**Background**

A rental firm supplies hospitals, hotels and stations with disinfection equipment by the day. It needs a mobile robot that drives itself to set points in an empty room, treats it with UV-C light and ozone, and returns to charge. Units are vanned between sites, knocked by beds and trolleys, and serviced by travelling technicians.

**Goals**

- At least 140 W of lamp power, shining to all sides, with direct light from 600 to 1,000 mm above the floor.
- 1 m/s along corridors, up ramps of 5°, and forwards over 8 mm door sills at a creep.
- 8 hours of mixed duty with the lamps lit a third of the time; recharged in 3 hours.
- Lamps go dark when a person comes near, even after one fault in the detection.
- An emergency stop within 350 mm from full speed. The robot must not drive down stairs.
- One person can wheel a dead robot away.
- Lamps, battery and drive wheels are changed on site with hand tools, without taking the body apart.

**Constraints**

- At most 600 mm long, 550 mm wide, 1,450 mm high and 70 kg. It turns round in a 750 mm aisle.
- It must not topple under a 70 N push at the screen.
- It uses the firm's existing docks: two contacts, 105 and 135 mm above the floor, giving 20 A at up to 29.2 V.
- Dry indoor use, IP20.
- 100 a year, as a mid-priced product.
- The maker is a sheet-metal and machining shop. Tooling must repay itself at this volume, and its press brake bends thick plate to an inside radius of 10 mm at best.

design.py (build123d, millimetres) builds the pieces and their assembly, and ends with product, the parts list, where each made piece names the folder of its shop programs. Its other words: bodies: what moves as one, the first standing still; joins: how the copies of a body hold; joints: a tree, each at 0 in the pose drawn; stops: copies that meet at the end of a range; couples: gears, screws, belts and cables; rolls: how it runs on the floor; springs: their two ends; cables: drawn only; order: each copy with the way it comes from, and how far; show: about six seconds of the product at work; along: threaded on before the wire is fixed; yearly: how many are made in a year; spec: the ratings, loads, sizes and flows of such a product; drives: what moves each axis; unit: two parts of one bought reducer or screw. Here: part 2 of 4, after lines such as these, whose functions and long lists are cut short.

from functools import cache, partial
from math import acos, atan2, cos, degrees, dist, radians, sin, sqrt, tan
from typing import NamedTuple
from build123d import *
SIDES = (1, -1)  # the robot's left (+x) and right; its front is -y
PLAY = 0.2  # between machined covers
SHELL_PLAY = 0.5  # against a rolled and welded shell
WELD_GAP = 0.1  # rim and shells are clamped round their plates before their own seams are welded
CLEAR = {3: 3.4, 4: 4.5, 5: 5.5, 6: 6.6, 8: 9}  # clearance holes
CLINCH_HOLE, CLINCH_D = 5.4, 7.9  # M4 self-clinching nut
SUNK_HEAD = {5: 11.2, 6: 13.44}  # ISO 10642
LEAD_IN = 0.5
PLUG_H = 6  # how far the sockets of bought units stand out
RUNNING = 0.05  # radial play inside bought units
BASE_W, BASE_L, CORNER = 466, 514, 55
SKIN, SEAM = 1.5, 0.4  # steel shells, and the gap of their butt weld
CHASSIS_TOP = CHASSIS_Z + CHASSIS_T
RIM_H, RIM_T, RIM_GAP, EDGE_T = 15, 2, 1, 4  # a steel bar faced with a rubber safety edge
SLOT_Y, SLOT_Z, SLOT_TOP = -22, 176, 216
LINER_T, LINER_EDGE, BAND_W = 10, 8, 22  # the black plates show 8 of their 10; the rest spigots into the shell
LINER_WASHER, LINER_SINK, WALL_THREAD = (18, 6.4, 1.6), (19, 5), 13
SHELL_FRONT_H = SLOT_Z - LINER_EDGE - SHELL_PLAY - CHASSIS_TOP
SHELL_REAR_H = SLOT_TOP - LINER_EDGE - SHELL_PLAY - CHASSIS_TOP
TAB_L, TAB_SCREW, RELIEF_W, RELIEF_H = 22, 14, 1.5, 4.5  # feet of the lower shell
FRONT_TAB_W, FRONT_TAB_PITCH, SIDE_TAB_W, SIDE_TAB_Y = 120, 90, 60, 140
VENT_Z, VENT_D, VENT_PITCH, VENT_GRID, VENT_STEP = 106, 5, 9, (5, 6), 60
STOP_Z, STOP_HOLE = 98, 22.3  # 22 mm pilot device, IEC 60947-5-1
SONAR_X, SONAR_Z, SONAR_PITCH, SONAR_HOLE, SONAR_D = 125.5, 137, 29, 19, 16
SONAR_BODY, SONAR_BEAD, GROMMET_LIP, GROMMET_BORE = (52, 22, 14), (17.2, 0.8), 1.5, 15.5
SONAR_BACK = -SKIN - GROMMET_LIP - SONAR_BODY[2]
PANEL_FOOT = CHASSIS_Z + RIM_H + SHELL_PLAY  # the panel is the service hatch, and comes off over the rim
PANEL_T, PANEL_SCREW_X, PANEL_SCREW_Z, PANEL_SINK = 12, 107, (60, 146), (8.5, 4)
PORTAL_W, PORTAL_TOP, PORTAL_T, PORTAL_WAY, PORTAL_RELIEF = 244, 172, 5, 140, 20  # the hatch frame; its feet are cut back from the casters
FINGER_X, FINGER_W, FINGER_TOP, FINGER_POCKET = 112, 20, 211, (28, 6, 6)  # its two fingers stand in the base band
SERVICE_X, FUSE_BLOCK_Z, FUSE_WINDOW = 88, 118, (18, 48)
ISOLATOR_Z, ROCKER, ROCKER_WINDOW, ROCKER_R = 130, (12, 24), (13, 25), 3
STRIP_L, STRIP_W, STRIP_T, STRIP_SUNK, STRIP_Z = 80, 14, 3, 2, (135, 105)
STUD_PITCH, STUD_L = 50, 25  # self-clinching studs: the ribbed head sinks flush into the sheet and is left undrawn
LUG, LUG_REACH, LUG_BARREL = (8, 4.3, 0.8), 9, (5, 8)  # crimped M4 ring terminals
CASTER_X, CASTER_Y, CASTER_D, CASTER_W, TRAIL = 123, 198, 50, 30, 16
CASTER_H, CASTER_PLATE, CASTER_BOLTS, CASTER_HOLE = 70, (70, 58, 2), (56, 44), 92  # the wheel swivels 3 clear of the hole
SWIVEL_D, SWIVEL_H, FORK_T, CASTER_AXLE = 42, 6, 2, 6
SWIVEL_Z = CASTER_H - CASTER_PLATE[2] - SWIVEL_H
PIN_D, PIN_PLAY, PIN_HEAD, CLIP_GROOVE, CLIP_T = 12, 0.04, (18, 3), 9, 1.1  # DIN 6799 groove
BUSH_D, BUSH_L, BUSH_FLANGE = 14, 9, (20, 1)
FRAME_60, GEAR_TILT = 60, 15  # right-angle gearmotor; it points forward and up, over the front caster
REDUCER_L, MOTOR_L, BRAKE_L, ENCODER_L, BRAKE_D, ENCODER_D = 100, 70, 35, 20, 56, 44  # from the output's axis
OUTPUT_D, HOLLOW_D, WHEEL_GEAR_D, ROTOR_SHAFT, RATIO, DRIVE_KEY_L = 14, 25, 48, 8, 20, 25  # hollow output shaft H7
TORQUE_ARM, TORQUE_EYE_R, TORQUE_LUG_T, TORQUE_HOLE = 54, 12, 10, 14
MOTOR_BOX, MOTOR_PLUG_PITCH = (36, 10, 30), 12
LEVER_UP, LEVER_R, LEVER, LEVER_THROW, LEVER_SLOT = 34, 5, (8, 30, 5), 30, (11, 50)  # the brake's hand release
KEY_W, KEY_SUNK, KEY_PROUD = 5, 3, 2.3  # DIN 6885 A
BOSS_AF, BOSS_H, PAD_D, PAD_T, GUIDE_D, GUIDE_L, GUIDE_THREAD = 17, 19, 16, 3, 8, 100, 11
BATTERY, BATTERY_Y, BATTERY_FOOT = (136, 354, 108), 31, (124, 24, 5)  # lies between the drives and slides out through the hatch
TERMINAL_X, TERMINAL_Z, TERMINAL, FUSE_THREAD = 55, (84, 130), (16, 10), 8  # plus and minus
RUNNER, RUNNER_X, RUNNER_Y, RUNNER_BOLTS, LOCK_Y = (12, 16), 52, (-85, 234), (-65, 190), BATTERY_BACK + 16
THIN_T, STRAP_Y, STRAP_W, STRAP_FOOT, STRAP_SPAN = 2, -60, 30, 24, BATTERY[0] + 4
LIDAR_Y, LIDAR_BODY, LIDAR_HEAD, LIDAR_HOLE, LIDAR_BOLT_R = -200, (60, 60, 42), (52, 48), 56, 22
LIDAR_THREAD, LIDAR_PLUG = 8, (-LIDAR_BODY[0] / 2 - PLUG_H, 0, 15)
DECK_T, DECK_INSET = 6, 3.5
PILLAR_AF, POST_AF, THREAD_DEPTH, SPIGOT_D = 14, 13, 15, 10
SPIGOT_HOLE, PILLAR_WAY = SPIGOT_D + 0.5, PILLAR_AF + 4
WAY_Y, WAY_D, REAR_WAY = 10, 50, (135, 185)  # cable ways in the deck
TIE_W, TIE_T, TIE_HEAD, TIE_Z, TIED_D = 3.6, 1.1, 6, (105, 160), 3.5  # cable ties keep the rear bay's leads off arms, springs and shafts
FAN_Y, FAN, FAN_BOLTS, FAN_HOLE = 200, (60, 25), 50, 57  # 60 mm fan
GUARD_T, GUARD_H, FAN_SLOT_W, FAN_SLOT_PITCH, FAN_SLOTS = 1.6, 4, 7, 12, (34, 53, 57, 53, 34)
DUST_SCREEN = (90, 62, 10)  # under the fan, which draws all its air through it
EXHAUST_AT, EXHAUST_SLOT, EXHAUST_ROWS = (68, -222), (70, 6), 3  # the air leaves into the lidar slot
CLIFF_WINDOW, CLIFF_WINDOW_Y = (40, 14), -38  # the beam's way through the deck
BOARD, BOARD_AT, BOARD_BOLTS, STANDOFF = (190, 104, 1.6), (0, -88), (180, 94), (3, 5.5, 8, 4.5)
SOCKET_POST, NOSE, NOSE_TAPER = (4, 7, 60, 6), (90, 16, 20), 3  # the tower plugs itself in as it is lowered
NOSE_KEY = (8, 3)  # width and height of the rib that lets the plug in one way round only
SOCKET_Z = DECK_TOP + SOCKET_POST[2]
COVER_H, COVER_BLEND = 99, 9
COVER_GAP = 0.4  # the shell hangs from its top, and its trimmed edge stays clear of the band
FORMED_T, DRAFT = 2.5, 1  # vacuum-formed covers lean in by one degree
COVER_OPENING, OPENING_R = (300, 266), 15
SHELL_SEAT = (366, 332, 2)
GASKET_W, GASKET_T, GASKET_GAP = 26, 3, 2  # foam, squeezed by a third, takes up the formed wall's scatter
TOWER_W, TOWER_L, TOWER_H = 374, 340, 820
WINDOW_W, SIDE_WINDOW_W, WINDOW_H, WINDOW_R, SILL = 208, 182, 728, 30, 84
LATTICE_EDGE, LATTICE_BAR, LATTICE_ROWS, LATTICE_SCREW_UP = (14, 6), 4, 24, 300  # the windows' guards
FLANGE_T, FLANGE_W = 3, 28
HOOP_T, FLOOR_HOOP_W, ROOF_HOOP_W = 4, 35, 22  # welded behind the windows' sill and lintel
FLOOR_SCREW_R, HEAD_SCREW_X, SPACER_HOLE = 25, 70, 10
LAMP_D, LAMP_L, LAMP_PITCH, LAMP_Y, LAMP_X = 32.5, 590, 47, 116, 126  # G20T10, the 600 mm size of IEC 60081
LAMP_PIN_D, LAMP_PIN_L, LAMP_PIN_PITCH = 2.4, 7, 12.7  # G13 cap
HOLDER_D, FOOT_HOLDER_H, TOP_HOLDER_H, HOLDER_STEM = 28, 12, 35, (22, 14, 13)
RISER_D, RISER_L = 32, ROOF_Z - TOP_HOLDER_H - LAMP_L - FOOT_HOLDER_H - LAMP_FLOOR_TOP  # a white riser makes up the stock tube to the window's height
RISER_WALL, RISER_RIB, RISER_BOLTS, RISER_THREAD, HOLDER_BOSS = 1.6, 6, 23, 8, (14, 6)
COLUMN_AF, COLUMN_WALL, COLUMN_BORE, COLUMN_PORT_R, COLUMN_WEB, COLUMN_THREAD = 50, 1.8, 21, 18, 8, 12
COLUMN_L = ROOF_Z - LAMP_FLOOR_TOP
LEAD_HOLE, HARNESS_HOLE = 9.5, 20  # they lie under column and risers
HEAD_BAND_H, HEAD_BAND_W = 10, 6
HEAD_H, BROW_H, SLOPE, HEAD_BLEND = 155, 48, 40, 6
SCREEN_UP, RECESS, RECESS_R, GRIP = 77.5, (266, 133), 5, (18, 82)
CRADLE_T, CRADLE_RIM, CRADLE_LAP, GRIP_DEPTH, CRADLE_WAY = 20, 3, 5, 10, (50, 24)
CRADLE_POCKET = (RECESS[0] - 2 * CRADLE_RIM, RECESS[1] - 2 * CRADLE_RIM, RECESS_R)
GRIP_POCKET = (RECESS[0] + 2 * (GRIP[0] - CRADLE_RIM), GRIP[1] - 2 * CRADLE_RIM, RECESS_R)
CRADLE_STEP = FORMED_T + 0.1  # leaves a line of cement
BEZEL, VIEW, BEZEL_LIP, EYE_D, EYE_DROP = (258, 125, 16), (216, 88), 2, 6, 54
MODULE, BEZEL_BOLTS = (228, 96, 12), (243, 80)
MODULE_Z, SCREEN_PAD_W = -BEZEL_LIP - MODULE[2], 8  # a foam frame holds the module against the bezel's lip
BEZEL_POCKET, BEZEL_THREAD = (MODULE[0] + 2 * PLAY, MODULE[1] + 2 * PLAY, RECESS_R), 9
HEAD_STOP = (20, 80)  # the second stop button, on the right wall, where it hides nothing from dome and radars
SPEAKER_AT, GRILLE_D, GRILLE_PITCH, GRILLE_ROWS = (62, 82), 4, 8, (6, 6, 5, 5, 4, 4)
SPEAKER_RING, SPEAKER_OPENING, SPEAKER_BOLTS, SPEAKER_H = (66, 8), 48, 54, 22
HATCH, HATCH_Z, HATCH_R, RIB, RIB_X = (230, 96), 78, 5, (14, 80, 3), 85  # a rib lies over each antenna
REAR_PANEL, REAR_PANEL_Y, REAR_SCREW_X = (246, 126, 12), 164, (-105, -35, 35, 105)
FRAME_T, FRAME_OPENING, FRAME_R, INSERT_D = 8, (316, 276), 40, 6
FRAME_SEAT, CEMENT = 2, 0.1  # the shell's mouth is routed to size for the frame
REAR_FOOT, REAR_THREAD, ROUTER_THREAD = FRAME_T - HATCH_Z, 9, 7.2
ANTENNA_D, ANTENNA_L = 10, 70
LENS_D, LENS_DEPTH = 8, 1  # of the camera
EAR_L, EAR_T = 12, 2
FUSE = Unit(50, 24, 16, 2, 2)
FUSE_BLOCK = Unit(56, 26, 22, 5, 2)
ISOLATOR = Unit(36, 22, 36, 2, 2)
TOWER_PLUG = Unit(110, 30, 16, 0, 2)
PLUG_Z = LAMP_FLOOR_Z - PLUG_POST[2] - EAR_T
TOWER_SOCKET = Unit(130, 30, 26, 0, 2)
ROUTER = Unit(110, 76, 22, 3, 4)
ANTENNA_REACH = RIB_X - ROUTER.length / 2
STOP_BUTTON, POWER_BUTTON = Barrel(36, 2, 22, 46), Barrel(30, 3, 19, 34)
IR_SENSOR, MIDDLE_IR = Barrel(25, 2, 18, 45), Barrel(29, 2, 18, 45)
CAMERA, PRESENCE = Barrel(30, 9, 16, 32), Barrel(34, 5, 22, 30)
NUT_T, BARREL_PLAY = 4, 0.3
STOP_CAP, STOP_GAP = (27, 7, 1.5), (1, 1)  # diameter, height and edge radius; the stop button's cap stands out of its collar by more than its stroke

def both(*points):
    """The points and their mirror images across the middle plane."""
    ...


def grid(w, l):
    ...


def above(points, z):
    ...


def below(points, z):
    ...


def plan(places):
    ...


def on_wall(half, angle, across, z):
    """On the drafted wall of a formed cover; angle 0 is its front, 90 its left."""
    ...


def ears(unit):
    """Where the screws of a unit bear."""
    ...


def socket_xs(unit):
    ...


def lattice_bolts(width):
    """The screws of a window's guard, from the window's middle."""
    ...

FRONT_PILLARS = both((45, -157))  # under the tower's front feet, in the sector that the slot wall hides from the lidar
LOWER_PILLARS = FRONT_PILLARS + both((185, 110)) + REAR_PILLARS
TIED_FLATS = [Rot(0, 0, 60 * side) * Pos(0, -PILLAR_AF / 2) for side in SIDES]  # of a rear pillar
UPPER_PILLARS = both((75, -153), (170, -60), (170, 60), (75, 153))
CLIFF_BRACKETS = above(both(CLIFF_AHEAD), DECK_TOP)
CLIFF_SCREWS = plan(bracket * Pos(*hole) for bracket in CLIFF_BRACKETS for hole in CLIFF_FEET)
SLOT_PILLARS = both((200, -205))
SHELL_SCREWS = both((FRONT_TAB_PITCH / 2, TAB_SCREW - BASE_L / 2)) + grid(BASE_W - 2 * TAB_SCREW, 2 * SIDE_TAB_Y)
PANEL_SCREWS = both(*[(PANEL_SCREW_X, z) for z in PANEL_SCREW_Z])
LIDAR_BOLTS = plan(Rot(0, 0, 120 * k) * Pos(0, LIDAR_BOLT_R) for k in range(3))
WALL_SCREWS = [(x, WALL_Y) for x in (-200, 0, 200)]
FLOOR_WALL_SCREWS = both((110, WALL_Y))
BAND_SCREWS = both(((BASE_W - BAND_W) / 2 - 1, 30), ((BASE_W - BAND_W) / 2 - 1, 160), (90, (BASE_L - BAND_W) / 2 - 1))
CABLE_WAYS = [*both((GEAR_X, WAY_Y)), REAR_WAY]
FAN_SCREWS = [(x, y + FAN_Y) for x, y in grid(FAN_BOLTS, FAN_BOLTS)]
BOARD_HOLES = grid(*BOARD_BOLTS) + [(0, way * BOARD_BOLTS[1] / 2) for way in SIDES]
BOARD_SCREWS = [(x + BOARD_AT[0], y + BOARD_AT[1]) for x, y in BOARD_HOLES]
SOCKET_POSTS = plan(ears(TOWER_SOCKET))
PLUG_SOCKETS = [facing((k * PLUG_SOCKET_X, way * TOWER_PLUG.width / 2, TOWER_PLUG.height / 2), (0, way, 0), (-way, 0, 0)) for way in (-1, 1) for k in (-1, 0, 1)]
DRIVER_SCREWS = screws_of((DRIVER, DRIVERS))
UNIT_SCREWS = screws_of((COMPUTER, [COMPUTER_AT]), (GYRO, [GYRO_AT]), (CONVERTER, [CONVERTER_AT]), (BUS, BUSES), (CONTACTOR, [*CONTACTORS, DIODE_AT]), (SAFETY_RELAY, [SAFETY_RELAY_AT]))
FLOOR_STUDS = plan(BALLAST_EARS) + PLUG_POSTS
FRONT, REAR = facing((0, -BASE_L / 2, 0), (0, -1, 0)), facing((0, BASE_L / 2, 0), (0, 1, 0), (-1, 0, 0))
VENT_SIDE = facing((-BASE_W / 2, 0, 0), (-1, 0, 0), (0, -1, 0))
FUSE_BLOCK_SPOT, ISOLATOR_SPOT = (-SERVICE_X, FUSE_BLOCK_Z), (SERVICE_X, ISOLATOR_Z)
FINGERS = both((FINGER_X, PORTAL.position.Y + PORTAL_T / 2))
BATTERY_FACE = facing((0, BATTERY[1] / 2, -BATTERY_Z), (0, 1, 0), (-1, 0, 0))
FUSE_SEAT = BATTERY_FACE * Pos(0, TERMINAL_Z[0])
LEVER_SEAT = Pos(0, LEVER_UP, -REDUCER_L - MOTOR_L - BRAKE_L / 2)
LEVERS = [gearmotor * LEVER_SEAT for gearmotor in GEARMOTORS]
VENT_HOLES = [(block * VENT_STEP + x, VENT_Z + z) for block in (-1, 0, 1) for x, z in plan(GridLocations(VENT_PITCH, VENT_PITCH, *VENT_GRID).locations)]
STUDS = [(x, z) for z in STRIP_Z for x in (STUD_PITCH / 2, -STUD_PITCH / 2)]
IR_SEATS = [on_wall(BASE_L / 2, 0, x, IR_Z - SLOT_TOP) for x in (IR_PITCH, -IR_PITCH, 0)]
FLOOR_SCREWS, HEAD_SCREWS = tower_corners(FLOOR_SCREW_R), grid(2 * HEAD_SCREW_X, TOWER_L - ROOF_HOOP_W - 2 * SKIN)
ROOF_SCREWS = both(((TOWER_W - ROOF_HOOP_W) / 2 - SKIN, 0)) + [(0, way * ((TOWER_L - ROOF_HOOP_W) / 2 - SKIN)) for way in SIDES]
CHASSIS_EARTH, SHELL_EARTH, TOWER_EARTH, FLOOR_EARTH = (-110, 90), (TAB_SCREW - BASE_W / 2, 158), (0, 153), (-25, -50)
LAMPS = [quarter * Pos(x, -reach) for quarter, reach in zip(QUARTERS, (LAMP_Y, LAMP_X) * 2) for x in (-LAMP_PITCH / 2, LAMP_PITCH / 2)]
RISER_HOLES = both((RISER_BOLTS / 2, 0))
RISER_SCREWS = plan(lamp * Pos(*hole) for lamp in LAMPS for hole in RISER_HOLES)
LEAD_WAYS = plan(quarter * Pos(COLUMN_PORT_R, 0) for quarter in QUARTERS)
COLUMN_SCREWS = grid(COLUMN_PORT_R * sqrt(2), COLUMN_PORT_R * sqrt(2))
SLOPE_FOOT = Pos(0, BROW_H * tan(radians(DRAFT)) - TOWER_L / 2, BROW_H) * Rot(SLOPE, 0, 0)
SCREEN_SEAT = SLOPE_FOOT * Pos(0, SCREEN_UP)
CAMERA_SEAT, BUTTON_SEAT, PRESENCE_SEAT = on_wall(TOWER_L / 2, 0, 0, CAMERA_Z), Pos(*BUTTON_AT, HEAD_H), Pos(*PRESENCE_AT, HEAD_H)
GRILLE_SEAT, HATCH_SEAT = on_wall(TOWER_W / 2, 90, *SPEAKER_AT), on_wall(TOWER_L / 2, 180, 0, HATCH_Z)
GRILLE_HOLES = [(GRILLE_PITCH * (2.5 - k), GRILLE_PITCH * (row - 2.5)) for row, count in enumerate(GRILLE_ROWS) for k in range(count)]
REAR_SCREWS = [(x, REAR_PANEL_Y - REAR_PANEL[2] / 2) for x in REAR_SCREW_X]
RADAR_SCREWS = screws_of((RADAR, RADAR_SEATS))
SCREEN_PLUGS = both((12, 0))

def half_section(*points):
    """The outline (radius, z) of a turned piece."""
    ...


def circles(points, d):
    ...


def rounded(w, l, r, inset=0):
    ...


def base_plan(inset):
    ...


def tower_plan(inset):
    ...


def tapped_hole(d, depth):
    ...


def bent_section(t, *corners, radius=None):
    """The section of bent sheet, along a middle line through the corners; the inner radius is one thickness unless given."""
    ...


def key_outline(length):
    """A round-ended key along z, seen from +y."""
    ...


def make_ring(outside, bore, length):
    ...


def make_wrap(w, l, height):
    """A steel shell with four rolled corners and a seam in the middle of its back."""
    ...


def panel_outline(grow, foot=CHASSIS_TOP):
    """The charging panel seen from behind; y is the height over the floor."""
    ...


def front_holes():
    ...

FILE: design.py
TABS = [(Pos(0, -BASE_L / 2), FRONT_TAB_W)] + [(Pos(x, y) * Rot(0, 0, 90 if x > 0 else -90), SIDE_TAB_W) for x, y in grid(BASE_W, 2 * SIDE_TAB_Y)]


def make_lower_shell():
    """z = 0 is the top of the chassis plate."""
    floor, foot = Pos(0, 0, -CHASSIS_TOP), bent_section(SKIN, (SKIN / 2, 2 * RELIEF_H), (SKIN / 2, SKIN / 2), (TAB_L, SKIN / 2))
    with BuildPart() as shell:
        add(make_wrap(BASE_W, BASE_L, SHELL_REAR_H))
        with Locations((0, SLOT_Y, SHELL_FRONT_H)):
            Box(2 * BASE_W, BASE_L, SHELL_REAR_H, align=(Align.CENTER, Align.MAX, Align.MIN), mode=Mode.SUBTRACT)
        extrude(floor * FRONT * front_holes(), -SKIN, mode=Mode.SUBTRACT)
        extrude(floor * REAR * panel_outline(SHELL_PLAY), -SKIN, mode=Mode.SUBTRACT)
        extrude(floor * VENT_SIDE * circles(VENT_HOLES, VENT_D), -SKIN, mode=Mode.SUBTRACT)
        for place, width in TABS:
            with Locations(place):
                Box(width + 2 * RELIEF_W, 4 * SKIN, 2 * RELIEF_H, mode=Mode.SUBTRACT)
            extrude(place * (Plane.YZ * foot), width / 2, both=True)
        extrude(circles(SHELL_SCREWS, CLINCH_HOLE), SKIN, mode=Mode.SUBTRACT)
        extrude(circles([SHELL_EARTH], 4), SKIN, mode=Mode.SUBTRACT)
    return shell.part


def make_dust_screen():
    with BuildPart() as screen:
        extrude(rounded(*DUST_SCREEN[:2], 5), DUST_SCREEN[2])
    return screen.part


def strip_outline(grow=0):
    with BuildSketch() as outline:
        SlotOverall(STRIP_L + 2 * grow, STRIP_W + 2 * grow)
    return outline.sketch


def rocker_window():
    return Pos(*ISOLATOR_SPOT) * rounded(*ROCKER_WINDOW, ROCKER_R)


def make_charging_panel():
    """z = 0 is its outer face, flush with the shell; its back lies on the hatch frame."""
    with BuildPart() as panel:
        extrude(panel_outline(0, PANEL_FOOT), -PANEL_T)
        for z in STRIP_Z:
            extrude(Pos(0, z) * strip_outline(PLAY), -STRIP_SUNK, mode=Mode.SUBTRACT)
        extrude(rocker_window(), -PANEL_T, mode=Mode.SUBTRACT)
        with Locations(*STUDS):
            Hole(CLEAR[4] / 2)
        with Locations(*PANEL_SCREWS):
            CounterBoreHole(CLEAR[4] / 2, PANEL_SINK[0] / 2, PANEL_SINK[1])
    return panel.part


def make_charging_strip():
    with BuildPart() as strip:
        extrude(strip_outline(), STRIP_T)
        with Locations(*both((STUD_PITCH / 2, 0))):
            Hole(2)
    return strip.part


def slot_floor_outline(inset):
    with BuildSketch() as outline:
        add(base_plan(inset))
        with Locations((0, SLOT_Y - SHELL_PLAY)):
            Rectangle(2 * BASE_W, BASE_L, align=(Align.CENTER, Align.MIN), mode=Mode.SUBTRACT)
    return outline.sketch


def lever_slots():
    """The brakes' levers stand up through the slot floor, below the scan."""
    (w, l), sweep = LEVER_SLOT, Pos(0, -4)
    return [sweep * Pos(x, y) * rounded(w, l, w / 2 - 1) for x, y in plan(LEVERS)]


def make_slot_floor():
    """z = 0 is its upper face."""
    with BuildPart() as floor:
        extrude(slot_floor_outline(0), -LINER_EDGE)
        extrude(slot_floor_outline(SKIN + SHELL_PLAY), -LINER_T)
        with Locations((0, LIDAR_Y)):
            Hole(LIDAR_HOLE / 2)
        with Locations(*SLOT_PILLARS):
            CounterBoreHole(CLEAR[6] / 2, LINER_SINK[0] / 2, LINER_SINK[1])
        extrude(circles(FLOOR_WALL_SCREWS, CLEAR[4]), -LINER_T, mode=Mode.SUBTRACT)
        extrude(circles(FRONT_PILLARS, PILLAR_WAY), -LINER_T, mode=Mode.SUBTRACT)
        for slot in lever_slots():
            extrude(slot, -LINER_T, mode=Mode.SUBTRACT)
    return floor.part


def make_slot_wall():
    height = SLOT_TOP - SLOT_Z
    with BuildPart() as wall:
        Box(BASE_W, LINER_T, height, align=(Align.CENTER, Align.CENTER, Align.MIN))
        with Locations(*above([(x, 0) for x, _ in WALL_SCREWS], height), *below([(x, 0) for x, _ in FLOOR_WALL_SCREWS], 0)):
            add(tapped_hole(4, WALL_THREAD), mode=Mode.SUBTRACT)
    return wall.part


def band_outline(inset):
    with BuildSketch() as outline:
        add(base_plan(inset))
        add(base_plan(BAND_W), mode=Mode.SUBTRACT)
        with Locations((0, SLOT_Y)):
            Rectangle(2 * BASE_W, BASE_L, align=(Align.CENTER, Align.MAX), mode=Mode.SUBTRACT)
    return outline.sketch


def make_base_band():
    """z = 0 is its upper face."""
    with BuildPart() as band:
        extrude(band_outline(0), -LINER_EDGE)
        extrude(band_outline(SKIN + SHELL_PLAY), -LINER_T)
        with Locations(*BAND_SCREWS):
            Hole(2)
        with BuildSketch(Plane.XY.offset(-LINER_T)):
            with Locations(*FINGERS):
                SlotOverall(*FINGER_POCKET[:2])
        extrude(amount=FINGER_POCKET[2], mode=Mode.SUBTRACT)
    return band.part


DECK_TAPS = {4: plan(UNIT_SCREWS + DRIVER_SCREWS) + FAN_SCREWS + SOCKET_POSTS + CLIFF_SCREWS, 3: BOARD_SCREWS}


def make_deck():
    with BuildPart() as deck:
        with BuildSketch():
            add(base_plan(DECK_INSET))
            add(circles(LOWER_PILLARS, CLEAR[8]), mode=Mode.SUBTRACT)
            add(circles(BAND_SCREWS + WALL_SCREWS, CLEAR[4]), mode=Mode.SUBTRACT)
            add(circles(CABLE_WAYS, WAY_D), mode=Mode.SUBTRACT)
            with Locations(*both(EXHAUST_AT)), GridLocations(0, FAN_SLOT_PITCH, 1, EXHAUST_ROWS):
                SlotOverall(*EXHAUST_SLOT, mode=Mode.SUBTRACT)
            with Locations(*plan(CLIFF_BRACKETS)), Locations((0, CLIFF_WINDOW_Y)):
                SlotOverall(*CLIFF_WINDOW, rotation=90, mode=Mode.SUBTRACT)
            for k, length in enumerate(FAN_SLOTS, -2):
                with Locations((0, FAN_Y + k * FAN_SLOT_PITCH)):
                    SlotOverall(length, FAN_SLOT_W, mode=Mode.SUBTRACT)
            for d, points in DECK_TAPS.items():
                add(circles(points, d), mode=Mode.SUBTRACT)
        extrude(amount=DECK_T)
        with Locations(*below(UPPER_PILLARS, 0)):
            CounterSinkHole(CLEAR[6] / 2, SUNK_HEAD[6] / 2, DECK_T, 90)
    return deck.part


# Sockets of the controller board: x, y and turn
BOARD_SOCKETS = {
    **{name: (x, 44, 0) for name, x in (("supply", -77), ("button", -62), ("converter", -44), ("fan", -28), ("dock", -15), ("safety", 20), ("presence", 46), ("radar", 70))},
    **{name: (88, y, 90) for name, y in (("lamp coil", 33), ("second lamp coil", 18), ("drive coil", 2), ("second drive coil", -15), ("precharge", -33))},
    **{name: (side * x, -44, 0) for hand, side in (("left", 1), ("right", -1)) for name, x in ((f"{hand} ir", 26), (f"{hand} sonar", 39), (f"{hand} cliff", 53))},
    "middle ir": (13, -44, 0), "left drive": (72, -44, 0), "right drive": (-72, -44, 0),
    "computer": (-88, 8, 90), "rear left cliff": (-88, -12, 90), "rear right cliff": (-88, -27, 90),
}


def make_controller_board():
    with BuildPart() as board:
        with BuildSketch():
            Rectangle(*BOARD[:2])
            add(circles(BOARD_HOLES, 3.2), mode=Mode.SUBTRACT)
        extrude(amount=BOARD[2])
    return board.part


def cover_form(inset):
    """The solid that the upper shell encloses, inset from its outside."""
    with BuildPart() as form:
        extrude(base_plan(inset), COVER_H - inset, taper=DRAFT)
        fillet(form.faces().sort_by(Axis.Z)[-1].edges(), COVER_BLEND - inset)
    return form.part

def make_upper_shell():
    with BuildPart() as shell:
        add(cover_form(0))
        add(cover_form(FORMED_T), mode=Mode.SUBTRACT)
        split(bisect_by=Plane.XY.offset(COVER_GAP))
        extrude(rounded(*COVER_OPENING, OPENING_R), COVER_H, mode=Mode.SUBTRACT)
        extrude(circles(UPPER_PILLARS, SPIGOT_HOLE + 1), COVER_H, mode=Mode.SUBTRACT)
        with Locations(*IR_SEATS):
            Hole((IR_SENSOR.thread + BARREL_PLAY) / 2, 2 * FORMED_T)
    return shell.part


def make_seat_ring(thickness):
    with BuildPart() as ring:
        with BuildSketch():
            add(rounded(*SHELL_SEAT[:2], CORNER))
            add(rounded(*SHELL_SEAT[:2], CORNER, GASKET_W), mode=Mode.SUBTRACT)
            add(circles(UPPER_PILLARS, SPIGOT_HOLE), mode=Mode.SUBTRACT)
        extrude(amount=thickness)
    return ring.part


def make_shell_seat():
    """Lies on the pillars' shoulders and carries the upper shell."""
    return make_seat_ring(SHELL_SEAT[2])


def make_cover_gasket():
    return make_seat_ring(GASKET_T)


# ---- Tower

def window(width):
    """With the holes for its guard's nuts; y is the height over the tower's foot."""
    with BuildSketch() as opening:
        add(rounded(width, WINDOW_H, WINDOW_R))
        add(circles(lattice_bolts(width), CLINCH_HOLE))
    return Pos(0, SILL + WINDOW_H / 2) * opening.sketch


def lattice(width):
    """A guard over one window; z = 0 is the face that lies on the tower."""
    (edge, end), bar = LATTICE_EDGE, LATTICE_BAR
    across, along = (width + bar) / 2, (WINDOW_H + bar) / LATTICE_ROWS
    with BuildPart() as guard:
        with BuildSketch():
            RectangleRounded(width + 2 * edge, WINDOW_H + 2 * end, 5)
            with GridLocations(across, along, 2, LATTICE_ROWS):
                RectangleRounded(across - bar, along - bar, 2, mode=Mode.SUBTRACT)
            add(circles(lattice_bolts(width), CLEAR[4]), mode=Mode.SUBTRACT)
        extrude(amount=THIN_T)
    return guard.part


def make_window_guard():
    return lattice(WINDOW_W)


def make_side_guard():
    return lattice(SIDE_WINDOW_W)


def make_tower_shell():
    with BuildPart() as shell:
        add(make_wrap(TOWER_W, TOWER_L, TOWER_H))
        extrude(Plane.XZ * window(WINDOW_W), TOWER_L, both=True, mode=Mode.SUBTRACT)
        extrude(Plane.YZ * window(SIDE_WINDOW_W), TOWER_W, both=True, mode=Mode.SUBTRACT)
    return shell.part


def hoop(width):
    """A flat frame that is welded inside the tower."""
    with BuildSketch() as outline:
        add(tower_plan(SKIN + WELD_GAP))
        add(tower_plan(SKIN + width), mode=Mode.SUBTRACT)
    return outline.sketch


def make_foot_flange():
    """Its holes slide over the pillars' spigots."""
    with BuildPart() as flange:
        extrude(hoop(FLANGE_W), FLANGE_T)
        with Locations(*UPPER_PILLARS):
            Hole(SPIGOT_HOLE / 2)
        with Locations(TOWER_EARTH):
            Hole(2)
    return flange.part


def make_floor_hoop():
    with BuildPart() as frame:
        extrude(hoop(FLOOR_HOOP_W), HOOP_T)
        with Locations(*UPPER_PILLARS):
            Hole(CLEAR[6] / 2)
        with Locations(*FLOOR_SCREWS):
            Hole(2)
    return frame.part


def make_roof_hoop():
    with BuildPart() as frame:
        extrude(hoop(ROOF_HOOP_W), HOOP_T)
        with Locations(*HEAD_SCREWS):
            Hole(CLEAR[5] / 2)
        with Locations(*ROOF_SCREWS):
            Hole(2)
    return frame.part


def lamp_plate_holes():
    """What both lamp plates share: the column's screws and cable ways."""
    with BuildSketch() as holes:
        Circle(HARNESS_HOLE / 2)
        add(circles(LEAD_WAYS, LEAD_HOLE))
        add(circles(COLUMN_SCREWS, CLEAR[4]))
    return holes.sketch


def make_lamp_floor():
    """It passes through the roof hoop and lies on the floor hoop. Ballasts and plug hang under it on flush studs; no hole in it stays open, so spills keep out."""
    with BuildPart() as floor:
        with BuildSketch():
            add(tower_plan(SKIN + ROOF_HOOP_W + 1))
            add(circles([FLOOR_EARTH, *FLOOR_STUDS], 4), mode=Mode.SUBTRACT)
            add(circles(plan(LAMPS), LEAD_HOLE), mode=Mode.SUBTRACT)
            add(circles(RISER_SCREWS, CLEAR[3]), mode=Mode.SUBTRACT)
            add(lamp_plate_holes(), mode=Mode.SUBTRACT)
            add(circles(FLOOR_SCREWS, CLEAR[4]), mode=Mode.SUBTRACT)
        extrude(amount=THIN_T)
    return floor.part


def make_lamp_roof():
    with BuildPart() as roof:
        with BuildSketch():
            add(tower_plan(SKIN + 1))
            add(lamp_plate_holes(), mode=Mode.SUBTRACT)
            with Locations(*LAMPS):
                Rectangle(HOLDER_STEM[0] + PLAY, HOLDER_STEM[1] + PLAY, mode=Mode.SUBTRACT)
            add(circles(ROOF_SCREWS, CLEAR[4]), mode=Mode.SUBTRACT)
            add(circles(HEAD_SCREWS, SPACER_HOLE), mode=Mode.SUBTRACT)
        extrude(amount=THIN_T)
    return roof.part


def column_section():
    """An octagon with a middle chamber for the head's harness and four outer ones for the lamp leads."""
    with BuildSketch() as chambers:
        RegularPolygon(COLUMN_AF / 2 - COLUMN_WALL, 8, major_radius=False, rotation=22.5)
        RegularPolygon(COLUMN_BORE / 2 + COLUMN_WALL, 8, major_radius=False, rotation=22.5, mode=Mode.SUBTRACT)
        for angle in (45, -45):
            Rectangle(COLUMN_AF, COLUMN_WEB, rotation=angle, mode=Mode.SUBTRACT)
        RegularPolygon(COLUMN_BORE / 2, 8, major_radius=False, rotation=22.5)
    with BuildSketch() as section:
        RegularPolygon(COLUMN_AF / 2, 8, major_radius=False, rotation=22.5)
        add(chambers.sketch, mode=Mode.SUBTRACT)
    return section.sketch


def make_reflector_column():
    with BuildPart() as column:
        extrude(column_section(), COLUMN_L)
        with Locations(*above(COLUMN_SCREWS, COLUMN_L), *below(COLUMN_SCREWS, 0)):
            add(tapped_hole(4, COLUMN_THREAD), mode=Mode.SUBTRACT)
    return column.part


def riser_section():
    """A tube for the lamp's lead, with two ribs for the screws."""
    with BuildSketch() as section:
        Circle(RISER_D / 2)
        Circle(RISER_D / 2 - RISER_WALL, mode=Mode.SUBTRACT)
        with Locations(*both(((RISER_BOLTS + RISER_D) / 4, 0))):
            SlotCenterToCenter((RISER_D - RISER_BOLTS) / 2, RISER_RIB)
        Circle(RISER_D / 2, mode=Mode.INTERSECT)
        fillet([v for v in section.vertices() if abs(dist((v.X, v.Y), (0, 0)) - RISER_D / 2 + RISER_WALL) < 0.01 and abs(v.Y) > 1], 1)
    return section.sketch


def make_lamp_riser():
    with BuildPart() as riser:
        extrude(riser_section(), RISER_L)
        with Locations(*above(RISER_HOLES, RISER_L), *below(RISER_HOLES, 0)):
            add(tapped_hole(3, RISER_THREAD), mode=Mode.SUBTRACT)
    return riser.part


# ---- Head

def make_head_band():
    with BuildPart() as band:
        with BuildSketch():
            add(tower_plan(0))
            add(tower_plan(HEAD_BAND_W), mode=Mode.SUBTRACT)
        extrude(amount=HEAD_BAND_H)
    return band.part


@cache
def head_form(inset):
    """The solid that the head shell encloses, inset from its outside."""
    with BuildPart() as form:
        extrude(tower_plan(inset), HEAD_H - inset, taper=DRAFT)
        split(bisect_by=Plane(SLOPE_FOOT).offset(-inset), keep=Keep.BOTTOM)
        crown = [face for face in form.faces().filter_by(GeomType.PLANE) if face.normal_at().Z > 0.5]
        fillet(list({edge for face in crown for edge in face.edges()}), HEAD_BLEND - inset)
    return form.part


def recess_outline(grow):
    """The screen's recess with a finger grip at each side."""
    with BuildSketch() as outline:
        Rectangle(RECESS[0] + 2 * grow, RECESS[1] + 2 * grow)
        Rectangle(RECESS[0] + 2 * (GRIP[0] + grow), GRIP[1] + 2 * grow)
        roots = lambda: [v for v in outline.vertices() if abs(abs(v.X) - RECESS[0] / 2 - grow) + abs(abs(v.Y) - GRIP[1] / 2 - grow) < 0.01]
        fillet([v for v in outline.vertices() if v not in roots()], RECESS_R + grow)
        fillet(roots(), max(RECESS_R - grow, RECESS_R - 1))
    return outline.sketch


HEAD_BARRELS = [(CAMERA_SEAT, CAMERA), (BUTTON_SEAT, POWER_BUTTON), (PRESENCE_SEAT, PRESENCE), (on_wall(TOWER_W / 2, -90, *HEAD_STOP), STOP_BUTTON)]


def make_head_shell():
    with BuildPart() as shell:
        add(head_form(0))
        add(head_form(FORMED_T), mode=Mode.SUBTRACT)
        extrude(tower_plan(FRAME_SEAT), FRAME_T, mode=Mode.SUBTRACT)
        extrude(SCREEN_SEAT * recess_outline(0), 2 * FORMED_T, both=True, mode=Mode.SUBTRACT)
        extrude(HATCH_SEAT * rounded(*HATCH, HATCH_R), 2 * FORMED_T, both=True, mode=Mode.SUBTRACT)
        extrude(GRILLE_SEAT * circles(GRILLE_HOLES, GRILLE_D), 2 * FORMED_T, both=True, mode=Mode.SUBTRACT)
        for seat, barrel in HEAD_BARRELS:
            with Locations(seat):
                Hole((barrel.thread + BARREL_PLAY) / 2, 2 * FORMED_T)
    return shell.part


def make_head_frame():
    with BuildPart() as frame:
        with BuildSketch():
            add(tower_plan(FRAME_SEAT + CEMENT))
            RectangleRounded(*FRAME_OPENING, FRAME_R, mode=Mode.SUBTRACT)
            add(circles(HEAD_SCREWS, INSERT_D), mode=Mode.SUBTRACT)
            add(circles(REAR_SCREWS, CLEAR[3]), mode=Mode.SUBTRACT)
            add(circles(plan(RADAR_SCREWS), 4), mode=Mode.SUBTRACT)
        extrude(amount=FRAME_T)
    return frame.part


def make_screen_cradle():
    """z = 0 is flush with the head's sloping face."""
    with BuildPart() as cradle:
        extrude(recess_outline(-PLAY), -CRADLE_T)
        extrude(Pos(0, 0, -CRADLE_STEP) * recess_outline(CRADLE_LAP), CRADLE_STEP - CRADLE_T)
        extrude(rounded(*CRADLE_POCKET), -BEZEL[2], mode=Mode.SUBTRACT)
        extrude(rounded(*GRIP_POCKET), -GRIP_DEPTH, mode=Mode.SUBTRACT)
        extrude(rounded(*CRADLE_WAY, RECESS_R), -CRADLE_T, mode=Mode.SUBTRACT)
        with Locations(*grid(*BEZEL_BOLTS)):
            Hole(CLEAR[3] / 2)
    return cradle.part


def make_screen_bezel():
    """z = 0 is its back."""
    with BuildPart() as bezel:
        extrude(rounded(*BEZEL[:2], RECESS_R), BEZEL[2])
        extrude(rounded(*BEZEL_POCKET), BEZEL[2] - BEZEL_LIP, mode=Mode.SUBTRACT)
        extrude(rounded(*VIEW, 3), BEZEL[2], mode=Mode.SUBTRACT)
        with Locations((0, -EYE_DROP)):
            Hole(EYE_D / 2)
        with Locations(*below(grid(*BEZEL_BOLTS), 0)):
            add(tapped_hole(3, BEZEL_THREAD), mode=Mode.SUBTRACT)
    return bezel.part


def make_screen_pad():
    with BuildPart() as pad:
        with BuildSketch():
            RectangleRounded(*MODULE[:2], RECESS_R)
            RectangleRounded(MODULE[0] - 2 * SCREEN_PAD_W, MODULE[1] - 2 * SCREEN_PAD_W, RECESS_R, mode=Mode.SUBTRACT)
        extrude(amount=GASKET_T)
    return pad.part


def make_speaker_ring():
    with BuildPart() as ring:
        with BuildSketch():
            RectangleRounded(SPEAKER_RING[0], SPEAKER_RING[0], 5)
            RectangleRounded(SPEAKER_OPENING, SPEAKER_OPENING, 6, mode=Mode.SUBTRACT)
            add(circles(grid(SPEAKER_BOLTS, SPEAKER_BOLTS), 3), mode=Mode.SUBTRACT)
        extrude(amount=SPEAKER_RING[1])
    return ring.part


def rear_panel_outline():
    return Pos(0, REAR_FOOT + REAR_PANEL[1] / 2) * rounded(*REAR_PANEL[:2], 2)


def rib_outline():
    with BuildSketch() as outline:
        SlotOverall(RIB[1], RIB[0], rotation=90)
    return outline.sketch


def make_rear_panel():
    """The origin is the middle of the face that shows in the head's rear opening."""
    with BuildPart() as panel:
        extrude(rear_panel_outline(), -REAR_PANEL[2])
        for side in SIDES:
            extrude(Pos(side * RIB_X, 0) * rib_outline(), RIB[2])
        with Locations(*[Pos(x, REAR_FOOT, -REAR_PANEL[2] / 2) * Rot(90, 0, 0) for x in REAR_SCREW_X]):
            add(tapped_hole(3, REAR_THREAD), mode=Mode.SUBTRACT)
        with Locations(*below(plan(ears(ROUTER)), -REAR_PANEL[2])):
            add(tapped_hole(4, ROUTER_THREAD), mode=Mode.SUBTRACT)
    return panel.part


# ---- Bought: fasteners

def make_screw(d, length, head, key):
    """head: its outline (radius, z) from the bearing face up."""
    tip, top = 0.12 * d if d < 5 else 0.6, head[-1][1]
    with BuildPart() as screw:
        revolve(half_section((0, -length), (d / 2 - tip, -length), (d / 2, tip - length), (d / 2, 0), *head, (0, top)), Axis.Z)
        with BuildSketch(Plane.XY.offset(top)):
            RegularPolygon(key / 2, 6, major_radius=False)
        extrude(amount=-top / 2, mode=Mode.SUBTRACT)
    return screw.part


@cache
def make_button_screw(d, length):
    """ISO 7380."""
    r, h = {3: 5.7, 4: 7.6, 5: 9.5, 6: 10.5, 8: 14}[d] / 2, 0.55 * d
    return make_screw(d, length, [(r, 0), (r, 0.15 * h), (0.85 * r, 0.55 * h), (0.48 * d, h)], {3: 2, 4: 2.5, 5: 3, 6: 4, 8: 5}[d])


@cache
def make_cap_screw(d, length):
    """ISO 4762."""
    r = {3: 5.5, 4: 7, 5: 8.5, 6: 10}[d] / 2
    return make_screw(d, length, [(r, 0), (r, 0.9 * d), (0.9 * r, d)], {3: 2.5, 4: 3, 5: 4, 6: 5}[d])


def make_sunk_screw(d, length):
    """ISO 10642; z = 0 is the top of its head."""
    cone = (SUNK_HEAD[d] - d) / 2
    with BuildPart() as screw:
        with Locations((0, 0, -cone)):
            add(make_screw(d, length - cone, [(SUNK_HEAD[d] / 2, cone)], {5: 3, 6: 4}[d]))
    return screw.part


def make_shoulder_screw(length):
    """ISO 7379; z = 0 is under its head."""
    with BuildPart() as screw:
        add(make_screw(6, length + GUIDE_THREAD, [(6.5, 0), (6.5, 5.5)], 4))
        Cylinder(GUIDE_D / 2, length, align=(Align.CENTER, Align.CENTER, Align.MAX))
    return screw.part


def make_nut(af, d, height):
    with BuildPart() as nut:
        with BuildSketch():
            RegularPolygon(af / 2, 6, major_radius=False)
            Circle(d / 2, mode=Mode.SUBTRACT)
        extrude(amount=height)
    return nut.part


def make_clinch_nut():
    d, shank, body = 4, CLINCH_HOLE, CLINCH_D
    with BuildPart() as nut:
        revolve(half_section((d / 2, -0.9), (shank / 2, -0.9), (shank / 2, 0), (body / 2, 0), (body / 2, 2), (d / 2, 2)), Axis.Z)
    return nut.part


def make_pin(d, length):
    with BuildPart() as pin:
        Cylinder(d / 2, length, align=(Align.CENTER, Align.CENTER, Align.MIN))
        chamfer(pin.edges().filter_by(GeomType.CIRCLE), d / 10)
    return pin.part


def make_insert():
    with BuildPart() as insert:
        revolve(half_section((2.5, -FRAME_T), (INSERT_D / 2, -FRAME_T), (INSERT_D / 2, 0), (2.5, 0)), Axis.Z)
    return insert.part


def make_standoff(d, af, length, stud):
    """Male-female; z = 0 is the shoulder over its stud."""
    with BuildPart() as standoff:
        add(make_nut(af, d, length))
        with Locations((0, 0, -stud)):
            Cylinder(d / 2, stud + 1.5, align=(Align.CENTER, Align.CENTER, Align.MIN))
    return standoff.part


def make_open_ring(outside, bore, thickness, gap):
    """A retaining ring, open toward -y."""
    with BuildPart() as ring:
        add(make_ring(outside, bore, thickness))
        Box(gap, outside, 2 * thickness, align=(Align.CENTER, Align.MAX, Align.CENTER), mode=Mode.SUBTRACT)
    return ring.part


def make_key(length):
    with BuildPart() as key:
        extrude(key_outline(length), KEY_W)
    return key.part


def make_pivot_bush():
    (flange_d, flange_t), r = BUSH_FLANGE, PIN_D / 2 + 0.02
    with BuildPart() as bush:
        revolve(half_section((r, -BUSH_L), (BUSH_D / 2, -BUSH_L), (BUSH_D / 2, 0), (flange_d / 2, 0), (flange_d / 2, flange_t), (r, flange_t)), Axis.Z)
    return bush.part


def make_grommet(hole, bore, panel):
    """z = 0 is the panel's outer face."""
    r, lip = hole / 2, GROMMET_LIP
    with BuildPart() as grommet:
        revolve(half_section((bore / 2, lip), (r + lip, lip), (r + lip, 0), (r, 0), (r, -panel), (r + lip, -panel), (r + lip, -panel - lip), (bore / 2, -panel - lip)), Axis.Z)
    return grommet.part


def make_bushing(hole):
    """Slit snap bushing for a lamp plate; z = 0 is under its flange."""
    r, wall, barb, nose = hole / 2, 0.9, 0.35, -THIN_T - 3
    with BuildPart() as bushing:
        revolve(half_section((r - wall, 1), (r + 1, 1), (r + 1, 0), (r, 0), (r, -THIN_T), (r + barb, -THIN_T), (r - barb, nose), (r - wall, nose)), Axis.Z)
        for angle in (45, -45):
            Box(2 * hole, 1.5, -nose, rotation=(0, 0, angle), align=(Align.CENTER, Align.CENTER, Align.MAX), mode=Mode.SUBTRACT)
    return bushing.part


def make_cable_tie():
    """Drawn tight round a pillar and two leads, with its tail cut off."""
    flat = PILLAR_AF * tan(radians(30))
    peak = flat / 2 * tan(2 * atan2(TIED_D, flat))
    with BuildSketch() as bundle:
        RegularPolygon(flat, 6)
        with Locations(*TIED_FLATS):
            Polygon((-flat / 2, 0), (0, -peak), (flat / 2, 0), align=None)
        fillet(bundle.vertices().sort_by_distance((0, 0))[-2:], TIED_D / 2)
    with BuildPart() as tie:
        with BuildSketch():
            offset(bundle.sketch, TIE_T)
            with Locations((0, PILLAR_AF / 2)):
                Rectangle(TIE_HEAD, TIE_HEAD, align=(Align.CENTER, Align.MIN))
            add(bundle.sketch, mode=Mode.SUBTRACT)
        extrude(amount=TIE_W / 2, both=True)
    return tie.part


def make_lug():
    """A ring terminal; its crimp barrel stands upright at the end of the tongue."""
    (outside, bore, t), (d, length) = LUG, LUG_BARREL
    with BuildPart() as lug:
        with BuildSketch():
            Circle(outside / 2)
            Rectangle(LUG_REACH + d / 2, d, align=(Align.MIN, Align.CENTER))
            Circle(bore / 2, mode=Mode.SUBTRACT)
        extrude(amount=t)
        with Locations((LUG_REACH, 0)):
            Cylinder(d / 2, length, align=(Align.CENTER, Align.CENTER, Align.MIN))
    return lug.part


# ---- Bought: gearmotor (x is the output's axis, the motor lies along -z) and casters

MOTOR_FACE = -REDUCER_L
BRAKE_FACE = MOTOR_FACE - MOTOR_L
ENCODER_FACE = BRAKE_FACE - BRAKE_L
TORQUE_EYE = Rot(-GEAR_TILT, 0, 0) * Pos(0, 0, TORQUE_ARM)
MOTOR_BOX_AT = Pos(0, (FRAME_60 + MOTOR_BOX[1]) / 2 - 1, MOTOR_FACE - MOTOR_L / 2)


def make_reducer_case():
    """Bevel head with its torque lug, and the planetary stage."""
    r, across = FRAME_60 / 2, (0, 90, 0)
    with BuildPart() as case:
        Cylinder(r, FRAME_60, rotation=across)
        Box(FRAME_60, FRAME_60, r + 5, align=(Align.CENTER, Align.CENTER, Align.MAX))
        Cylinder(r - 1, REDUCER_L, align=(Align.CENTER, Align.CENTER, Align.MAX))
        with BuildSketch(Plane.YZ):
            with Locations(Rot(0, 0, 90 - GEAR_TILT) * Pos(TORQUE_ARM / 2, 0)):
                SlotCenterToCenter(TORQUE_ARM, 2 * TORQUE_EYE_R)
        extrude(amount=TORQUE_LUG_T / 2, both=True)
        with Locations(TORQUE_EYE):
            Cylinder(TORQUE_HOLE / 2, TORQUE_LUG_T, rotation=across, mode=Mode.SUBTRACT)
        Cylinder(HOLLOW_D / 2 + RUNNING, FRAME_60, rotation=across, mode=Mode.SUBTRACT)
        Cylinder(WHEEL_GEAR_D / 2 + 1, r + 2 * RUNNING, rotation=across, mode=Mode.SUBTRACT)
        Cylinder(ROTOR_SHAFT / 2 + 1, REDUCER_L, align=(Align.CENTER, Align.CENTER, Align.MAX), mode=Mode.SUBTRACT)
    return case.part


def make_reducer_output():
    """Keyed hollow shaft with the bevel wheel, along z."""
    with BuildPart() as output:
        Cylinder(HOLLOW_D / 2, FRAME_60)
        Cylinder(WHEEL_GEAR_D / 2, FRAME_60 / 2)
        Hole(OUTPUT_D / 2)
        Box(KEY_W, OUTPUT_D / 2 + KEY_PROUD, FRAME_60, align=(Align.CENTER, Align.MIN, Align.CENTER), mode=Mode.SUBTRACT)
    return output.part


def motor_can(d, front, length, room):
    """The section of one closed can round the motor's shaft."""
    back, shaft = front - length, ROTOR_SHAFT / 2 + RUNNING
    return half_section((shaft, front), (d / 2, front), (d / 2, back), (shaft, back), (shaft, back + 3), (room, back + 3), (room, front - 3), (shaft, front - 3))


def make_motor_stator():
    """The box on top holds the sockets of motor, brake and encoder."""
    with BuildPart() as stator:
        revolve(motor_can(FRAME_60, MOTOR_FACE, MOTOR_L, 15.5), Axis.Z)
        with Locations(MOTOR_BOX_AT):
            Box(*MOTOR_BOX)
    return stator.part


def make_holding_brake():
    """Two cheeks and a pin on top carry the release lever."""
    cheek = 3
    with BuildPart() as brake:
        revolve(motor_can(BRAKE_D, BRAKE_FACE, BRAKE_L, 19), Axis.Z)
        with Locations(LEVER_SEAT):
            Cylinder(LEVER_R / 2, LEVER[0] + 2 * cheek, rotation=(0, 90, 0))
            with Locations(*both(((LEVER[0] + cheek) / 2 + RUNNING, 0))):
                Cylinder(LEVER_R, cheek, rotation=(0, 90, 0))
                Box(cheek, 2 * LEVER_R, 2 * LEVER_R, align=(Align.CENTER, Align.MAX, Align.CENTER))
    return brake.part


def make_brake_lever():
    """Its cam lifts the brake's armature, and stays over centre until it is pushed back."""
    with BuildPart() as lever:
        Box(*LEVER, align=(Align.CENTER, Align.MIN, Align.CENTER))
        fillet(lever.edges().filter_by(Axis.X).group_by(Axis.Y)[-1], 2)
        Cylinder(LEVER_R, LEVER[0], rotation=(0, 90, 0))
        Cylinder(LEVER_R / 2 + RUNNING, LEVER[0], rotation=(0, 90, 0), mode=Mode.SUBTRACT)
    return lever.part


def make_encoder():
    with BuildPart() as encoder:
        revolve(motor_can(ENCODER_D, ENCODER_FACE, ENCODER_L, 15), Axis.Z)
    return encoder.part


def make_motor_rotor():
    end = ENCODER_FACE - ENCODER_L + 1
    with BuildPart() as rotor:
        with Locations((0, 0, end)):
            Cylinder(ROTOR_SHAFT / 2, -end - WHEEL_GEAR_D / 2 - 1, align=(Align.CENTER, Align.CENTER, Align.MIN))
        for r, length, z in ((15, MOTOR_L - 6.2, MOTOR_FACE - MOTOR_L / 2), (18, 4, BRAKE_FACE - BRAKE_L / 2), (14, 1, ENCODER_FACE - ENCODER_L / 2)):
            with Locations((0, 0, z)):
                Cylinder(r, length)
    return rotor.part


def make_caster_plate():
    """z = 0 is the floor; the king pin hangs from the plate."""
    w, l, t = CASTER_PLATE
    with BuildPart() as plate:
        extrude(Pos(0, 0, CASTER_H) * rounded(w, l, 7), -t)
        extrude(Pos(0, 0, CASTER_H) * circles(grid(*CASTER_BOLTS), CLEAR[6]), -t, mode=Mode.SUBTRACT)
        revolve(half_section((0, CASTER_H), (5, CASTER_H), (5, SWIVEL_Z - RUNNING), (9, SWIVEL_Z - RUNNING), (9, SWIVEL_Z - 2), (0, SWIVEL_Z - 2)), Axis.Z)
    return plate.part


def make_caster_fork():
    inside = CASTER_W / 2 + LEAD_IN
    with BuildPart() as fork:
        with Locations((0, 0, SWIVEL_Z)):
            add(make_ring(SWIVEL_D, 10 + 2 * RUNNING, SWIVEL_H - RUNNING))
        with BuildSketch(Plane.YZ.offset(inside), Plane.YZ.offset(-inside - FORK_T)):
            Polygon((-11, SWIVEL_Z), (TRAIL - 7, CASTER_D / 2 - 6), (TRAIL + 7, CASTER_D / 2 - 6), (TRAIL + 7, CASTER_D / 2 + 6), (11, SWIVEL_Z), align=None)
        extrude(amount=FORK_T)
        with Locations((0, TRAIL, CASTER_D / 2)):
            Cylinder(CASTER_AXLE / 2, 2 * (inside + FORK_T + 1), rotation=(0, 90, 0))
    return fork.part


def make_caster_wheel():
    with BuildPart() as wheel:
        Cylinder(CASTER_D / 2, CASTER_W, rotation=(0, 90, 0))
        fillet(wheel.edges().filter_by(GeomType.CIRCLE), 2)
        Cylinder(CASTER_AXLE / 2 + RUNNING, CASTER_W, rotation=(0, 90, 0), mode=Mode.SUBTRACT)
    return wheel.part


# ---- Bought: electrics

def make_case(unit):
    with BuildPart() as case:
        extrude(rounded(unit.length + 2 * EAR_L, unit.width, 3), EAR_T)
        extrude(circles(plan(ears(unit)), CLEAR[4]), EAR_T, mode=Mode.SUBTRACT)
        extrude(rounded(unit.length, unit.width, 2), unit.height)
    return case.part


def socket_outline():
    with BuildSketch() as outline:
        Rectangle(10, 12)
        with Locations((0, 6)):
            Rectangle(3, 3)  # the plug's key
    return outline.sketch


def make_unit(unit, finned=False):
    with BuildPart() as case:
        add(make_case(unit))
        if finned:
            with Locations(*[(0, way * y, unit.height) for y in range(12, int(unit.width / 2) - 3, 6) for way in SIDES]):
                Box(unit.length, 3, 10, mode=Mode.SUBTRACT)
        with BuildSketch(Plane.XY.offset(unit.height)):
            with Locations(*[(x, 0) for x in socket_xs(unit)]):
                add(socket_outline())
        extrude(amount=PLUG_H)
    return case.part


def make_fuse_block():
    """Its four blade fuses face the hatch."""
    with BuildPart() as block:
        add(make_unit(FUSE_BLOCK))
        with GridLocations(FUSE_WINDOW[1] / 4 - 1, 0, 4, 1):
            Box(4, FUSE_WINDOW[0] - 2, PORTAL_T - 1, align=(Align.CENTER, Align.CENTER, Align.MAX))
    return block.part


def make_isolator():
    """Its rocker lies flush with the charging panel."""
    with BuildPart() as isolator:
        add(make_unit(ISOLATOR))
        extrude(rounded(*ROCKER[::-1], ROCKER_R), -PORTAL_T - PANEL_T)
    return isolator.part


def nose_key(play=0):
    width, height = NOSE_KEY
    with BuildSketch() as key:
        with Locations((0, NOSE[1] / 2)):
            Rectangle(width + 2 * play, 2 * (height + play))
    return key.sketch


def make_tower_plug():
    """The head's harness rises from its boss; ballasts and bonding leads plug into its sides."""
    with BuildPart() as plug:
        add(make_case(TOWER_PLUG))
        Cylinder(HARNESS_HOLE / 2, TOWER_PLUG.height + PLUG_H, align=(Align.CENTER, Align.CENTER, Align.MIN))
        for seat in PLUG_SOCKETS:
            extrude(seat * socket_outline(), PLUG_H)
        extrude(rounded(*NOSE[:2], NOSE_TAPER + 1), -NOSE[2])
        chamfer(plug.faces().sort_by(Axis.Z)[0].edges(), NOSE_TAPER)
        extrude(nose_key(), NOSE_TAPER - NOSE[2])
    return plug.part


def make_tower_socket():
    floor = Pos(0, 0, PLUG_Z - NOSE[2] - 1 - SOCKET_Z)
    with BuildPart() as socket:
        add(make_case(TOWER_SOCKET))
        extrude(floor * rounded(*NOSE[:2], NOSE_TAPER + 1, -PLAY), NOSE[2], mode=Mode.SUBTRACT)
        extrude(floor * nose_key(PLAY), NOSE[2], mode=Mode.SUBTRACT)
    return socket.part


def make_safety_edge():
    with BuildPart() as edge:
        with BuildSketch():
            add(base_plan(-RIM_GAP - RIM_T - EDGE_T))
            add(base_plan(-RIM_GAP - RIM_T), mode=Mode.SUBTRACT)
        extrude(amount=RIM_H)
    return edge.part

def make_barrel(barrel, domed=False):
    """z = 0 is the panel's outer face."""
    with BuildPart() as part:
        Cylinder(barrel.head_d / 2, barrel.head_h, align=(Align.CENTER, Align.CENTER, Align.MIN))
        if domed:
            r = (barrel.head_d**2 / 4 + (barrel.head_h - 1) ** 2) / (2 * (barrel.head_h - 1))
            with Locations((0, 0, barrel.head_h - r)):
                Sphere(r, mode=Mode.INTERSECT)
        else:
            fillet(part.edges().sort_by(Axis.Z)[-1], barrel.head_h / 2)
        Cylinder(barrel.thread / 2, barrel.length, align=(Align.CENTER, Align.CENTER, Align.MAX))
    return part.part


def make_stop_button():
    (d, height, edge), (gap, depth) = STOP_CAP, STOP_GAP
    with BuildPart() as button:
        add(make_barrel(STOP_BUTTON))
        Cylinder(d / 2, height, align=(Align.CENTER, Align.CENTER, Align.MIN))
        fillet(button.edges().sort_by(Axis.Z)[-1], edge)
        with Locations((0, 0, STOP_BUTTON.head_h - depth)):
            add(make_ring(d + 2 * gap, d, depth), mode=Mode.SUBTRACT)
    return button.part


def make_camera():
    with BuildPart() as camera:
        add(make_barrel(CAMERA, domed=True))
        with Locations((0, 0, CAMERA.head_h)):
            Hole(LENS_D / 2, LENS_DEPTH)
    return camera.part


def make_barrel_nut(barrel):
    return make_nut(barrel.thread + 5, barrel.thread, NUT_T)


def make_sonar():
    with BuildPart() as sonar:
        extrude(Pos(0, 0, SONAR_BACK) * rounded(*SONAR_BODY[:2], 3), SONAR_BODY[2])
        extrude(Pos(0, 0, SONAR_BACK) * circles(both((SONAR_PITCH / 2, 0)), SONAR_D), GROMMET_LIP - SONAR_BACK)
        extrude(Pos(0, 0, GROMMET_LIP) * circles(both((SONAR_PITCH / 2, 0)), SONAR_BEAD[0]), SONAR_BEAD[1], taper=30)
    return sonar.part


def make_lidar():
    head_d, head_h = LIDAR_HEAD
    with BuildPart() as lidar:
        Cylinder(head_d / 2, LIDAR_BODY[2] + head_h, align=(Align.CENTER, Align.CENTER, Align.MIN))
        fillet(lidar.edges().sort_by(Axis.Z)[-1], 5)
        extrude(rounded(*LIDAR_BODY[:2], 6), LIDAR_BODY[2])
        with Locations(LIDAR_PLUG):
            Box(PLUG_H, 14, 12, align=(Align.MIN, Align.CENTER, Align.CENTER))
        extrude(circles(LIDAR_BOLTS, 3), LIDAR_THREAD, mode=Mode.SUBTRACT)
    return lidar.part


def make_battery():
    """Its rear face has the foot, both terminals and two tapped holes for the main fuse."""
    with BuildPart() as battery:
        extrude(rounded(*BATTERY[:2], 6), BATTERY[2])
        chamfer(battery.faces().sort_by(Axis.Z)[-1].edges(), 3)
        with Locations((0, BATTERY[1] / 2)):
            Box(*BATTERY_FOOT, align=(Align.CENTER, Align.MIN, Align.MIN))
        with Locations(*both((RUNNER_X, LOCK_Y - BATTERY_Y))):
            Hole(CLEAR[6] / 2)
        extrude(BATTERY_FACE * circles([(-TERMINAL_X, z) for z in TERMINAL_Z], TERMINAL[0]), TERMINAL[1])
        extrude(FUSE_SEAT * circles(plan(ears(FUSE)), 4), -FUSE_THREAD, mode=Mode.SUBTRACT)
    return battery.part


def make_fan():
    size, height = FAN
    with BuildPart() as fan:
        with BuildSketch():
            RectangleRounded(size, size, 4)
            Circle(FAN_HOLE / 2, mode=Mode.SUBTRACT)
            add(circles(grid(FAN_BOLTS, FAN_BOLTS), CLEAR[4]), mode=Mode.SUBTRACT)
            Circle(13)
        extrude(amount=height)
        with Locations((0, 0, height / 2)), PolarLocations(19, 7):
            Box(16, 15, 1, rotation=(40, 0, 0))
        with Locations((0, 0, 1)):
            for angle in (0, 90):
                Box(size - 1, 3, 2, rotation=(0, 0, angle))
    return fan.part


def make_fan_guard():
    with BuildPart() as guard:
        with BuildSketch():
            for r in (27, 20, 13, 6):
                Circle(r + GUARD_T / 2)
                Circle(r - GUARD_T / 2, mode=Mode.SUBTRACT)
            for angle in (45, -45):
                Rectangle(FAN_BOLTS * sqrt(2), GUARD_T, rotation=angle)
            add(circles(grid(FAN_BOLTS, FAN_BOLTS), CLEAR[4] + 2 * GUARD_T))
            add(circles(grid(FAN_BOLTS, FAN_BOLTS), CLEAR[4]), mode=Mode.SUBTRACT)
        extrude(amount=GUARD_T)
        with Locations(*grid(FAN_BOLTS, FAN_BOLTS)):
            add(make_ring(CLEAR[4] + 2 * GUARD_T, CLEAR[4], GUARD_H))
    return guard.part


def make_lamp():
    with BuildPart() as lamp:
        Cylinder(LAMP_D / 2, LAMP_L)
        chamfer(lamp.edges().filter_by(GeomType.CIRCLE), 2)
        extrude(circles(both((LAMP_PIN_PITCH / 2, 0)), LAMP_PIN_D), LAMP_L / 2 + LAMP_PIN_L, both=True)
    return lamp.part


def holder_body(d, height):
    """G13: the pins enter from -y and lock by a quarter turn."""
    with BuildPart() as body:
        Cylinder(d / 2, height, align=(Align.CENTER, Align.CENTER, Align.MIN))
        with BuildSketch(Plane.XY.offset(height)):
            Circle((LAMP_PIN_PITCH + LAMP_PIN_D) / 2)
            Rectangle(LAMP_PIN_D + 0.4, d, align=(Align.CENTER, Align.MAX))
        extrude(amount=-LAMP_PIN_L, mode=Mode.SUBTRACT)
    return body.part


def make_foot_holder():
    """z = 0 is the riser's end; the lead plugs into the boss."""
    with BuildPart() as holder:
        add(holder_body(RISER_D, FOOT_HOLDER_H))
        Cylinder(HOLDER_BOSS[0] / 2, HOLDER_BOSS[1], align=(Align.CENTER, Align.CENTER, Align.MAX))
        with Locations(*above(RISER_HOLES, FOOT_HOLDER_H)):
            CounterBoreHole(CLEAR[3] / 2, 3.1, FOOT_HOLDER_H / 2)
    return holder.part


def make_top_holder():
    """It snaps into the lamp roof; z = 0 is the roof's face."""
    w, l, stem = HOLDER_STEM
    with BuildPart() as holder:
        add(holder_body(HOLDER_D, TOP_HOLDER_H))
        Box(w - 4, l, stem, align=(Align.CENTER, Align.CENTER, Align.MAX))
        with BuildSketch(Plane.XZ):
            Polygon((0, -stem), (w / 2, -stem), (w / 2, -6), (w / 2 + 0.6, -THIN_T), (w / 2, -THIN_T), (w / 2, -0.5), (w / 2 - 1, -0.5), (w / 2 - 1, 2 - stem), (0, 2 - stem), align=None)
            mirror(about=Plane.YZ)
        extrude(amount=l / 4, both=True)
    return holder.part


def make_touchscreen():
    with BuildPart() as screen:
        extrude(rounded(*MODULE[:2], RECESS_R), MODULE[2])
        with Locations(*SCREEN_PLUGS):
            Box(14, 10, 2 * PLUG_H)
    return screen.part


def make_speaker():
    with BuildPart() as speaker:
        extrude(rounded(SPEAKER_RING[0] - 4, SPEAKER_RING[0] - 4, 4), EAR_T)
        revolve(half_section((0, 0), (26, 0), (26, 4), (15, 12), (15, SPEAKER_H), (0, SPEAKER_H)), Axis.Z)
        revolve(half_section((0, 0), (23, 0), (8, 9), (0, 7)), Axis.Z, mode=Mode.SUBTRACT)
        with Locations(*grid(SPEAKER_BOLTS, SPEAKER_BOLTS)):
            Hole(CLEAR[3] / 2)
    return speaker.part


def make_antenna():
    """An elbow along z from the router's side, and the upright rod."""
    with BuildPart() as antenna:
        Cylinder(4, ANTENNA_REACH, align=(Align.CENTER, Align.CENTER, Align.MIN))
        with Locations(Pos(0, -ANTENNA_D, ANTENNA_REACH) * Rot(-90, 0, 0)):
            Cylinder(ANTENNA_D / 2, ANTENNA_L, align=(Align.CENTER, Align.CENTER, Align.MIN))
    return antenna.part


# ---- Assembly

def placed(piece, places):
    return [place * piece for place in places]


def behind(seat, depth):
    """On the back of a panel, facing inward."""
    return seat * Pos(0, 0, -depth) * Rot(180, 0, 0)


STOP_AT = FRONT * Pos(0, STOP_Z)
